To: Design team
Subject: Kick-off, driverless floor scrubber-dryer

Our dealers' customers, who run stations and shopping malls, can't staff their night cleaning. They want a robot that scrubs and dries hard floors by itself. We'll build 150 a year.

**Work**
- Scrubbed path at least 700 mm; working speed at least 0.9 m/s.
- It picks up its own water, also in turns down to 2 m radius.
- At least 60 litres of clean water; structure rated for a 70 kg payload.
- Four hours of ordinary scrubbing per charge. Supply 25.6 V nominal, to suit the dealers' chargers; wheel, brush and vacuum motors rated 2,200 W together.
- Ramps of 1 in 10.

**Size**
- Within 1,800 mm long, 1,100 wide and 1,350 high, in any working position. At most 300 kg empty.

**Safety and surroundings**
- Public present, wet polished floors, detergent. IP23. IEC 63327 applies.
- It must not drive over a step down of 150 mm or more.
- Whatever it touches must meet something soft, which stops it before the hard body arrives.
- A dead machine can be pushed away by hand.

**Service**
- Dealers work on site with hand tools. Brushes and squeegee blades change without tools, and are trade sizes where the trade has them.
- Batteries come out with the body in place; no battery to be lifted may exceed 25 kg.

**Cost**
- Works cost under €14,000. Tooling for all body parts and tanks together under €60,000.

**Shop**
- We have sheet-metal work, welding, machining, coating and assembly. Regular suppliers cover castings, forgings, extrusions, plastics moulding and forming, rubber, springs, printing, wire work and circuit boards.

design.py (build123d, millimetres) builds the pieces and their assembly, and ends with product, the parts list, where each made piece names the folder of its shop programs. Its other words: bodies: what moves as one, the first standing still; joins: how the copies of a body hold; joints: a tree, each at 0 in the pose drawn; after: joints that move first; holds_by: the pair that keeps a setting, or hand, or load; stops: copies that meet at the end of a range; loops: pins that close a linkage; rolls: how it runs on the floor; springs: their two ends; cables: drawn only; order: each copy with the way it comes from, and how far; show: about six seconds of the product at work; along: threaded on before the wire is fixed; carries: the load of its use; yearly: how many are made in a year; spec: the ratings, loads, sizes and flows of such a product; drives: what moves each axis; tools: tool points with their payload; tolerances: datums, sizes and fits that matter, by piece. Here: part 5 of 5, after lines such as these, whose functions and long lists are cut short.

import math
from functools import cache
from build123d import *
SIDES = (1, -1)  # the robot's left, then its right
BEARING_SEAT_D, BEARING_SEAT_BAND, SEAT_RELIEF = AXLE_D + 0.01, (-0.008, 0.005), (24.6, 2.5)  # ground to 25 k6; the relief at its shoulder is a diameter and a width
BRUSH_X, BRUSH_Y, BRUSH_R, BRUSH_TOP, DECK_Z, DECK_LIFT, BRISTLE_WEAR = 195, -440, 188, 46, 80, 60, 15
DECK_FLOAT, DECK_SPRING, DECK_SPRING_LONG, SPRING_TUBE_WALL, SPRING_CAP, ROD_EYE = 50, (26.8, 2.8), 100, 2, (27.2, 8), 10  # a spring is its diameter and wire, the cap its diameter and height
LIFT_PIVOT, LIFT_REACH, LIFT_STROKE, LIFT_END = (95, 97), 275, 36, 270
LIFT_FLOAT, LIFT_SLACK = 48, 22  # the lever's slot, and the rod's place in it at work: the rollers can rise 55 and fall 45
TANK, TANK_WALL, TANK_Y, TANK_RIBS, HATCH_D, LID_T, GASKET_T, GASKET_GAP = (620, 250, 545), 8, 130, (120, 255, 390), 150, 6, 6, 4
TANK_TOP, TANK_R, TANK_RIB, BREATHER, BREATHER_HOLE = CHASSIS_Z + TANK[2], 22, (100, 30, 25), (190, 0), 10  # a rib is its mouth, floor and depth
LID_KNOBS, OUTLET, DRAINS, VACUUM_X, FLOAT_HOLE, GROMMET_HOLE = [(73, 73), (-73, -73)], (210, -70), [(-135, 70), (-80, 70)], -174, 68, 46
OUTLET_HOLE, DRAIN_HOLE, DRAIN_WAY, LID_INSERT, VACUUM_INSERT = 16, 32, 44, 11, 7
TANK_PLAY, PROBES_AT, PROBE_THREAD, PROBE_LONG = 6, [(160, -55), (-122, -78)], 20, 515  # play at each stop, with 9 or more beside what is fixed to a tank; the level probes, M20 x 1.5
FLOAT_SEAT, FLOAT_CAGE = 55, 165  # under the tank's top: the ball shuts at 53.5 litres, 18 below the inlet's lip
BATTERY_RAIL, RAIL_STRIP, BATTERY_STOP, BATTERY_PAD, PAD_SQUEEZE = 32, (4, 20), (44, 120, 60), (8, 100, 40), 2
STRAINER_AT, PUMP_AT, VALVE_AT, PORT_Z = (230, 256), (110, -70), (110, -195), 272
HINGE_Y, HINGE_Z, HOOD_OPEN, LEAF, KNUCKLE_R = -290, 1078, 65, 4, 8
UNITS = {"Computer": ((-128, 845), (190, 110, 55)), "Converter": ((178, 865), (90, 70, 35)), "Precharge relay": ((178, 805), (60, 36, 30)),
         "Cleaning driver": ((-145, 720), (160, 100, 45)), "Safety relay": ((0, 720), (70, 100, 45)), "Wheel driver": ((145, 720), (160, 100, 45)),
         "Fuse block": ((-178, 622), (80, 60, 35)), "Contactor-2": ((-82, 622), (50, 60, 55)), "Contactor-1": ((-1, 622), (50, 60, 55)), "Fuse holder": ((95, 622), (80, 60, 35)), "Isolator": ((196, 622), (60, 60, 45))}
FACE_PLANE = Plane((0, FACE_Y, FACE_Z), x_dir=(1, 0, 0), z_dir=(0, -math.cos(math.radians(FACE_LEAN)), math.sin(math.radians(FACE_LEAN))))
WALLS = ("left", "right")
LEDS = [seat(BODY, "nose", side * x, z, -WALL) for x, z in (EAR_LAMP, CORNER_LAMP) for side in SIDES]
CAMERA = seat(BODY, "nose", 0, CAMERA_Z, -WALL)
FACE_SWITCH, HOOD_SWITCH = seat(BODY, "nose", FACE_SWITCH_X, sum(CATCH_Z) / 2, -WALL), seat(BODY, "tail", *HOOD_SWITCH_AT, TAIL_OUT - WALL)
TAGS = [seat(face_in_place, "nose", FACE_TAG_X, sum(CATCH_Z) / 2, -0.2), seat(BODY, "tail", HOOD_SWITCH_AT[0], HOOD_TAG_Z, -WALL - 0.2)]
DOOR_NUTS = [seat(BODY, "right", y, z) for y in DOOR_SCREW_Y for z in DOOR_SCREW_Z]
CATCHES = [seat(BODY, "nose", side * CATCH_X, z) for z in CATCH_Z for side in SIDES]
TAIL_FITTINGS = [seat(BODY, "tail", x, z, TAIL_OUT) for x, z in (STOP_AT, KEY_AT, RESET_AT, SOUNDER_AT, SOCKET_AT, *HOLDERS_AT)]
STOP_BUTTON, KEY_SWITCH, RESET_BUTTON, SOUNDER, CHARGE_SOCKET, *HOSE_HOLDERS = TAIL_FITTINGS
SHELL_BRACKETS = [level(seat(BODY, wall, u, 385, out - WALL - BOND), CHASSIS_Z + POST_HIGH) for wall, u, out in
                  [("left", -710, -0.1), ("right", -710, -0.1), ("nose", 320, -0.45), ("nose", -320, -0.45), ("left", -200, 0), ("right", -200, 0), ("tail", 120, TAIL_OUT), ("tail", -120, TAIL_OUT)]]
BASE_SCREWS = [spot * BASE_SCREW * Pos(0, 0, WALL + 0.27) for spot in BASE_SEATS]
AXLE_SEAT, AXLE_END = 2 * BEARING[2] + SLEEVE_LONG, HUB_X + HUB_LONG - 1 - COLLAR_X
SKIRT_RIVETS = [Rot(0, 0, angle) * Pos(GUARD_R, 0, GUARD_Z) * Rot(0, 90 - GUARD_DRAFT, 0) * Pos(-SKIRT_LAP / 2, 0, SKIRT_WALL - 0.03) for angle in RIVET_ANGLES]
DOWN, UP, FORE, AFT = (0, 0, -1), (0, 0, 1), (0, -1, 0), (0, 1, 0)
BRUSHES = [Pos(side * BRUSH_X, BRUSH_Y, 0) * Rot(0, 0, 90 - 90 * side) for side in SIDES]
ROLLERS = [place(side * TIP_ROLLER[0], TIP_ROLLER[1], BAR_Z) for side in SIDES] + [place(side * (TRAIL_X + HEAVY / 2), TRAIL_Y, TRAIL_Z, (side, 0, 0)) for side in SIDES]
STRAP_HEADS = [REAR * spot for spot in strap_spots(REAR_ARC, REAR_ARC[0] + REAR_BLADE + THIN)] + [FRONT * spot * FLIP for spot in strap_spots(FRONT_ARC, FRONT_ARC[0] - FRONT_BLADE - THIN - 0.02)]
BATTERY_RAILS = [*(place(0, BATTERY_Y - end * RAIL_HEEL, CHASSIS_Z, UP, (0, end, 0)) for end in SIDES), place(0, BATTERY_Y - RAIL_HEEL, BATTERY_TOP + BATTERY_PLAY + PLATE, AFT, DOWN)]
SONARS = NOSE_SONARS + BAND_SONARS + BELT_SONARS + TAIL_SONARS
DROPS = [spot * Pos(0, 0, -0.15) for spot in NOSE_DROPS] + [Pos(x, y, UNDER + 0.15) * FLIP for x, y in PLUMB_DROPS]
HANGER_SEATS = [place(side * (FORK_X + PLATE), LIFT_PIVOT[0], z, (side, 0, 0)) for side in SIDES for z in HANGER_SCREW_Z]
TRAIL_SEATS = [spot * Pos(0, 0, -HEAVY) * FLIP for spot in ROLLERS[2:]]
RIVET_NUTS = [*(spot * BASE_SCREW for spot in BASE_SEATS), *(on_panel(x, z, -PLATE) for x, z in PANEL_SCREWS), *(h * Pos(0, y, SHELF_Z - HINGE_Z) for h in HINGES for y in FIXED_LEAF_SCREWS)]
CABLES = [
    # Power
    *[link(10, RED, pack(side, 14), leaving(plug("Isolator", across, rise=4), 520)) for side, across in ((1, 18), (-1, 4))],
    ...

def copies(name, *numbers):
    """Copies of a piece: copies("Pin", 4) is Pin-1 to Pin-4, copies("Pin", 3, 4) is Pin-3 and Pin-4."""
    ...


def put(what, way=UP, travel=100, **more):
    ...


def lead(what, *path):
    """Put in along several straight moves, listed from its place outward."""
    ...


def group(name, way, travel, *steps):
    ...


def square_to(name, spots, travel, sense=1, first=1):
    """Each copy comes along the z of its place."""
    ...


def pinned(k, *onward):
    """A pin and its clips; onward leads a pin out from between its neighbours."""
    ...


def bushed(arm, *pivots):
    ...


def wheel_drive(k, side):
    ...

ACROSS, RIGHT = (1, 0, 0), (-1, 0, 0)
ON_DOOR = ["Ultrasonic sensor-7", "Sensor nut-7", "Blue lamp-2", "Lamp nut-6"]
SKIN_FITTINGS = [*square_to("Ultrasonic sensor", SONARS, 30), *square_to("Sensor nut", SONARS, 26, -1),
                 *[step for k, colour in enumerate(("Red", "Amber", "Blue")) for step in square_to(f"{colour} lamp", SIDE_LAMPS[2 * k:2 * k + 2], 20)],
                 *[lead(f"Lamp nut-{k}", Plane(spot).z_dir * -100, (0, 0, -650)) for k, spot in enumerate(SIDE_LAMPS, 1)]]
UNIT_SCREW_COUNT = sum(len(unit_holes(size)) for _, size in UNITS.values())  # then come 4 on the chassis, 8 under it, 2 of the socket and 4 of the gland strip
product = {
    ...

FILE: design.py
    "tolerances": {"Axle": {"features": [{"at": [0, BEARING_SEAT_D / 2, AXLE_SEAT / 2], "size": list(BEARING_SEAT_BAND)}]}},
    "cables": CABLES,
    "order": [
        # Chassis
        put("Chassis plate-1"),
        *[put(copies(name, count), DOWN, 260) for name, count in (("Side rail", 2), ("Cross rib", 4), ("Cheek", 2), ("Caster seat", 1), ("Hanger", 2), ("Anchor lug", 2), ("Base bracket", 10), ("Release bracket", 1), ("Drop bracket", 3))],
        *[put(copies(name, count)) for name, count in (("Gallows", 2), ("Battery rail", 2), ("Mast", 2), ("Mast arm", 2), ("Lidar shelf", 1), ("Tank stop", 2), ("Left cradle", 2), ("Right cradle", 2))],
        put("Battery rail-3", AFT),
        *[put(copy, Plane(spot).x_dir, 20) for copy, spot in zip(copies("Rail strip", 3), BATTERY_RAILS)], *square_to("Rivet nut", RIVET_NUTS, 15), put(copies("Edge grommet", 2), UP, 10),
        # Squeegee lift, plumbing and wheel drives
        put(copies("Pivot plate", 2), DOWN, 260), *square_to("Hanger washer", HANGER_SEATS, 10), *square_to("Hanger screw", HANGER_SEATS, 20),
        *group("squeegee arm", DOWN, 250, put("Lift arm-1"), put("Swing seat-1"), put(copies("Lift lever", 2)), put("Swing pin-1"), *bushed("Lift arm-1", 5)[1:],
               *group("follower", DOWN, 80, put("Follower arm-1"), put(["Swing boss-1", "Spring post-1"]), put("Stop finger-1"), put("Swing bush-1", DOWN, 20), put("Swing bush-2", UP, 20)),
               put("End washer-5", DOWN, 20), put("End screw-5", DOWN, 30), put("Centring spring-1", UP, 30)),
        *pinned(5), lead(["Squeegee actuator-1", "Squeegee actuator rod-1"], (0, 0, -12), (0, -25, -60), (0, 0, -200)), *pinned(8), *pinned(9, (0, -70, 0), (0, 0, -300)),
        put(["Strainer-1", "Pump-1", "Solenoid valve-1"], DOWN, 260), put(copies("Unit screw", UNIT_SCREW_COUNT + 5, UNIT_SCREW_COUNT + 12), DOWN, 20),
        put("Brake release-1", AFT, 45), put(f"Panel nut-{len(TAIL_FITTINGS) + 1}", FORE, 35), *square_to("Drop sensor", DROPS, 30), *square_to("Sensor nut", DROPS, 26, -1, len(SONARS) + 1),
        *[step for k, side in enumerate(SIDES, 1) for step in wheel_drive(k, side)],
        put(["Caster plate-1", "Caster fork-1", "Caster wheel-1"], DOWN), put(copies("Caster screw", 4), DOWN, 20),
        # Brush deck
        put(["Deck actuator-1", "Deck actuator rod-1"], DOWN, 400), *pinned(6),
        *group("deck", DOWN, 260, put("Deck plate-1"), put(copies("Deck post", 2)), put("Spring tube-1"), put("Pressure spring-1", UP, 130), put("Spring cap-1", UP, 45),
               *group("lower arm", FORE, 100, *bushed("Deck arm-1", 1, 3)), *pinned(3), *group("upper arm", UP, 60, *bushed("Deck arm-2", 2, 4)), *pinned(4),
               *[put([f"Brush gearmotor-{k}", f"Brush gearmotor shaft-{k}"]) for k in (1, 2)], put(copies("Brush motor screw", 8), DOWN, 25),
               put(copies("Brush guard", 2), DOWN), put(copies("Guard screw", 8), DOWN, 15), put(copies("Nozzle", 2), UP, 15),
               *[step for k, side in enumerate(SIDES, 1) for step in (
                   put(f"Skirt-{k}", (side, 0, 0)), *square_to("Skirt rivet", [BRUSHES[k - 1] * spot for spot in SKIRT_RIVETS], 15, first=4 * k - 3), put(f"Drive key-{k + 2}", (side, 0, 0), 10),
                   *group(f"brush hub {k}", DOWN, 50, put(f"Brush hub-{k}"), put(copies("Magnet", 3 * k - 2, 3 * k), DOWN, 10)))],
               put(copies("End washer", 3, 4), DOWN, 20), put(copies("End screw", 3, 4), DOWN, 30)),
        *pinned(1), *pinned(2), *pinned(7, (0, 150, 0), (0, 0, -200)),
        # Electrics
        put(["Scanner-1", "Inertial sensor-1"]), put(copies("Unit screw", UNIT_SCREW_COUNT + 1, UNIT_SCREW_COUNT + 4), UP, 20),
        put("Cable grommet-1", DOWN, 10), put("Lidar riser-1"), put(["Lidar-1", "Lidar cap-1"]), put(copies("Lidar screw", 2), DOWN, 60), put("Lidar seal-1"),
        *group("panel", FORE, 100, put("Electrical panel-1"), put(copies("Standoff", 4), AFT, 20), put([name if "-" in name else f"{name}-1" for name in UNITS], FORE), put(copies("Unit screw", UNIT_SCREW_COUNT), FORE, 20),
               put("Control board-1", FORE), put(copies("Board screw", 4), FORE, 10), put(copies("Spacer", 4), FORE, 10),
               put(["Shell socket-1", "Cable gland-1"], DOWN, 20), put(copies("Unit screw", UNIT_SCREW_COUNT + 13, UNIT_SCREW_COUNT + 18), DOWN, 20)),
        put(copies("Mast screw", 4), FORE, 20), put("Antenna-1", UP, 20),
        *group("box cover", FORE, 130, put("Box cover-1"), put("Fan-1", FORE, 20), put(copies("Fan screw", 4), AFT, 20), put(copies("Fan nut", 4), FORE, 15)),
        put(copies("Cover screw", 4), FORE, 15), put("Air duct-1", FORE, 35),
        # Tanks
        *group("solution tank", UP, 900, put("Solution tank-1"), put(["Tank outlet-1", "Drain outlet-1"], DOWN, 20), put([*copies("Lid insert", 2), "Breather-1"], UP, 25), put("Level probe-1", UP, PROBE_LONG + 5)),
        *group("recovery tank", UP, 900, put("Recovery tank-1"), put("Drain outlet-2", DOWN, 20), put(["Float seat-1", "Float cage-1"], UP, FLOAT_CAGE + 5),
               put([*copies("Lid insert", 3, 6), *copies("Vacuum insert", 3)], UP, 25), put("Level probe-2", UP, PROBE_LONG + 5), put("Inlet grommet-1", AFT, 20),
               *group("vacuum motor", UP, 40, put("Vacuum motor-1"), put("Vacuum gasket-1", DOWN, 20)), put(copies("Vacuum screw", 3), UP, 20)),
        *[step for k, rod in enumerate(copies("Tank rod", 4), 1) for step in group(f"rod {k}", UP, 30, put(rod), put(f"Jam nut-{k}", DOWN, 20))],
        *[put(copy, UP, 200) for copy in copies("Clamp bar", 2)], put(copies("Lock nut", 4), UP, 30),
        *group("tank lid", UP, 40, put("Tank lid-1"), put("Lid gasket-1", DOWN, 20)), put(copies("Star knob", 3, 4), UP, 25),
        *group("far stop", UP, 40, put("Battery stop-1"), put("Battery pad-1", RIGHT, 20)), put(copies("Battery stop screw", 2), UP, 25),
        *[step for k in (1, 2) for step in group(f"hinge {k}", UP, 150, put([f"Hinge fixed leaf-{k}", f"Hinge moving leaf-{k}"]), put(f"Gooseneck-{k}", AFT, 30), put(copies("Hinge screw", 4 * k - 3, 4 * k), FORE, 15))],
        put(copies("Mast screw", 5, 8), UP, 20),
        *group("hood pad", UP, 60, put("Hood pad-1"), put(copies("Pad insert", 8), DOWN, 15)), put(copies("Pad screw", 8), DOWN, 20),
        # Shell
        *group("shell", UP, 900, put("Band-1"), put("Gutter-1", DOWN, 800), put("Belt-1", AFT, 900), put("Front shell-1", DOWN, 800),
               *[lead(f"{hand.title()} flank-1", (-200 * side, 0, 0), (0, 0, 90), (0, 900, 0)) for hand, side in zip(WALLS, SIDES)], lead("Tail panel-1", (0, -200, 0), (0, 0, -600)),
               *[step for k, spot in enumerate(SHELL_BRACKETS, 1) for step in group(f"foot {k}", [round(-v, 4) for v in Plane(spot).x_dir], 40, put(f"Shell bracket-{k}"), put(f"Post-{k}", DOWN, 20))],
               put(["Left ear lens-1", "Right ear lens-1", "Left corner lens-1", "Right corner lens-1"], FORE, 150), put(copies("Stripe lens", 4), FORE, 40),
               *[lead(f"Magnet keeper-{k}", Plane(spot).z_dir * -80, (0, 0, -650)) for k, spot in enumerate(CATCHES, 1)],
               *[lead(f"Lens lamp-{k}", Plane(spot).z_dir * -80, (0, 0, -650)) for k, spot in enumerate(LEDS, 1)], *square_to("Camera", [CAMERA], 20, -1), *square_to("Face switch", [FACE_SWITCH], 20, -1),
               *[step for step in SKIN_FITTINGS if step["put"][0] not in ON_DOOR], *square_to("Hood switch", [HOOD_SWITCH], 20, -1), *square_to("Door nut", DOOR_NUTS, 15),
               put("Screen-1", AFT, 60), put(copies("Screen screw", 4), AFT, 25), *[lead(copy, (0, -200, 0), (0, 0, -650)) for copy in copies("Screen nut", 4)],
               *[step for name, spot in zip(("Stop button", "Key switch", "Reset button", "Sounder", "Charge socket"), TAIL_FITTINGS) for step in square_to(name, [spot], 45)],
               *square_to("Drain cap", HOSE_HOLDERS, 45), *square_to("Panel nut", TAIL_FITTINGS, 35, -1)),
        put(copies("Post screw", 8), DOWN, 25), put("Inlet elbow-1", AFT, 260), put("Debris basket-1", UP, 115),
        *group("recovery lid", UP, 40, put("Recovery lid-1"), put("Recovery gasket-1", DOWN, 20)), put(copies("Star knob", 5, 8), UP, 25),
        *group("hood", (0, 0.6, 0.8), 350, put("Hood-1"), put("Hood seal-1", DOWN, 20), *square_to("Coded tag", TAGS[1:], 20, -1, 2)),
        {"group": "front base", "steps": [put("Front base-1"), put("Safety edge-1", FORE, 750)]},
        lead("@front base", (0, 0, -45), (0, -800, 0)), put("Rear base-1", AFT, 700), *square_to("Base screw", BASE_SCREWS, 20),
        # The packs go in by their door, and are plugged in through the face's window; they come out the same way, with shell, hood and tanks in place
        *[put(copy, RIGHT, 800) for copy in copies("Battery", 2)],
        {"group": "near stop", "steps": [put("Battery stop-2"), put("Battery pad-2", ACROSS, 20)]}, lead("@near stop", (-PAD_SQUEEZE, 0, 10), (-100, 0, 0)), put(copies("Battery stop screw", 3, 4), UP, 25),
        *group("door", RIGHT, 60, put("Battery door-1"), *[step for step in SKIN_FITTINGS if step["put"][0] in ON_DOOR]), *square_to("Door screw", DOOR_NUTS, 20),
        *group("face", [round(v, 4) for v in FACE_PLANE.z_dir], 150, put("Face panel-1"), *square_to("Face magnet", CATCHES, 20, -1), *square_to("Coded tag", TAGS[:1], 20, -1)),
        # Wheels, brushes and squeegee
        *[step for k, side in enumerate(SIDES, 1) for step in (*group(f"wheel {k}", (side, 0, 0), 130, put(f"Wheel hub-{k}"), put(f"Tyre-{k}", (side, 0, 0))),
                                                               put(f"End washer-{k}", (side, 0, 0), 40), put(f"End screw-{k}", (side, 0, 0), 40))],
        *[put([f"Brush-{k}", f"Brush keeper-{k}"], DOWN, 70) for k in (1, 2)],

        *group("squeegee", AFT, 200, put("Squeegee bar-1"), put(["Rear wall-1", "Front wall-1"], DOWN, 50), put(["Suction stub-1", *copies("Trail lug", 2)]),
               put("Rear blade-1", DOWN, 70), put("Front blade-1", DOWN, 70), put("Rear strap-1", DOWN, 70), put("Front strap-1", DOWN, 70), *square_to("Strap screw", STRAP_HEADS, 15),
               *square_to("Roller", ROLLERS, 25), *square_to("Roller spindle", ROLLERS, 25), *square_to("Roller screw", ROLLERS[:2], 30), *square_to("Trail screw", ROLLERS[2:], 40),
               *square_to("Trail washer", TRAIL_SEATS, 15), *square_to("Trail nut", TRAIL_SEATS, 15)),
        put(copies("Star knob", 2), UP, 25),
    ],
    "show": [
        {"move": {"deck lift": -DECK_FLOAT / 2, "deck float": DECK_FLOAT / 2, "squeegee lift": -LIFT_SLACK, "squeegee float": LIFT_SLACK}, "seconds": 0.6},
        {"move": {"roll": 700, "left brush": 1440, "right brush": -1440}, "seconds": 2.2, "steady": True},
        {"move": {"roll": 1000, "left brush": 2160, "right brush": -2160, "squeegee swing": 20}, "seconds": 1, "steady": True},
        {"move": {"squeegee swing": 0, "deck lift": 0, "deck float": 0, "squeegee lift": 0, "squeegee float": 0}, "seconds": 0.6},
        {"move": {"deck lift": DECK_LIFT, "deck float": 0, "squeegee lift": LIFT_STROKE, "squeegee float": 0}, "seconds": 1},
        {"move": {"roll": 700, "caster swivel": 180}, "seconds": 1},
        {"move": {"hood": HOOD_OPEN}, "seconds": 1},
    ],
    "spec": {
        "grams": 225000,
        "volts": 25.6, "watts": 2200, "run_hours": 4, "ip": 23,  # the wheel, brush and vacuum motors' ratings together; ordinary scrubbing draws about 1200 W of the packs' 5120 Wh
        "flows": [{"of": "water", "bar": 0.05, "in": [0, -TANK_Y, TANK_TOP - 3], "out": [OUTLET[0], OUTLET[1] - TANK_Y + 2 * OUTLET_HOLE - 3, PORT_Z], "bore": 6}],
    },
}
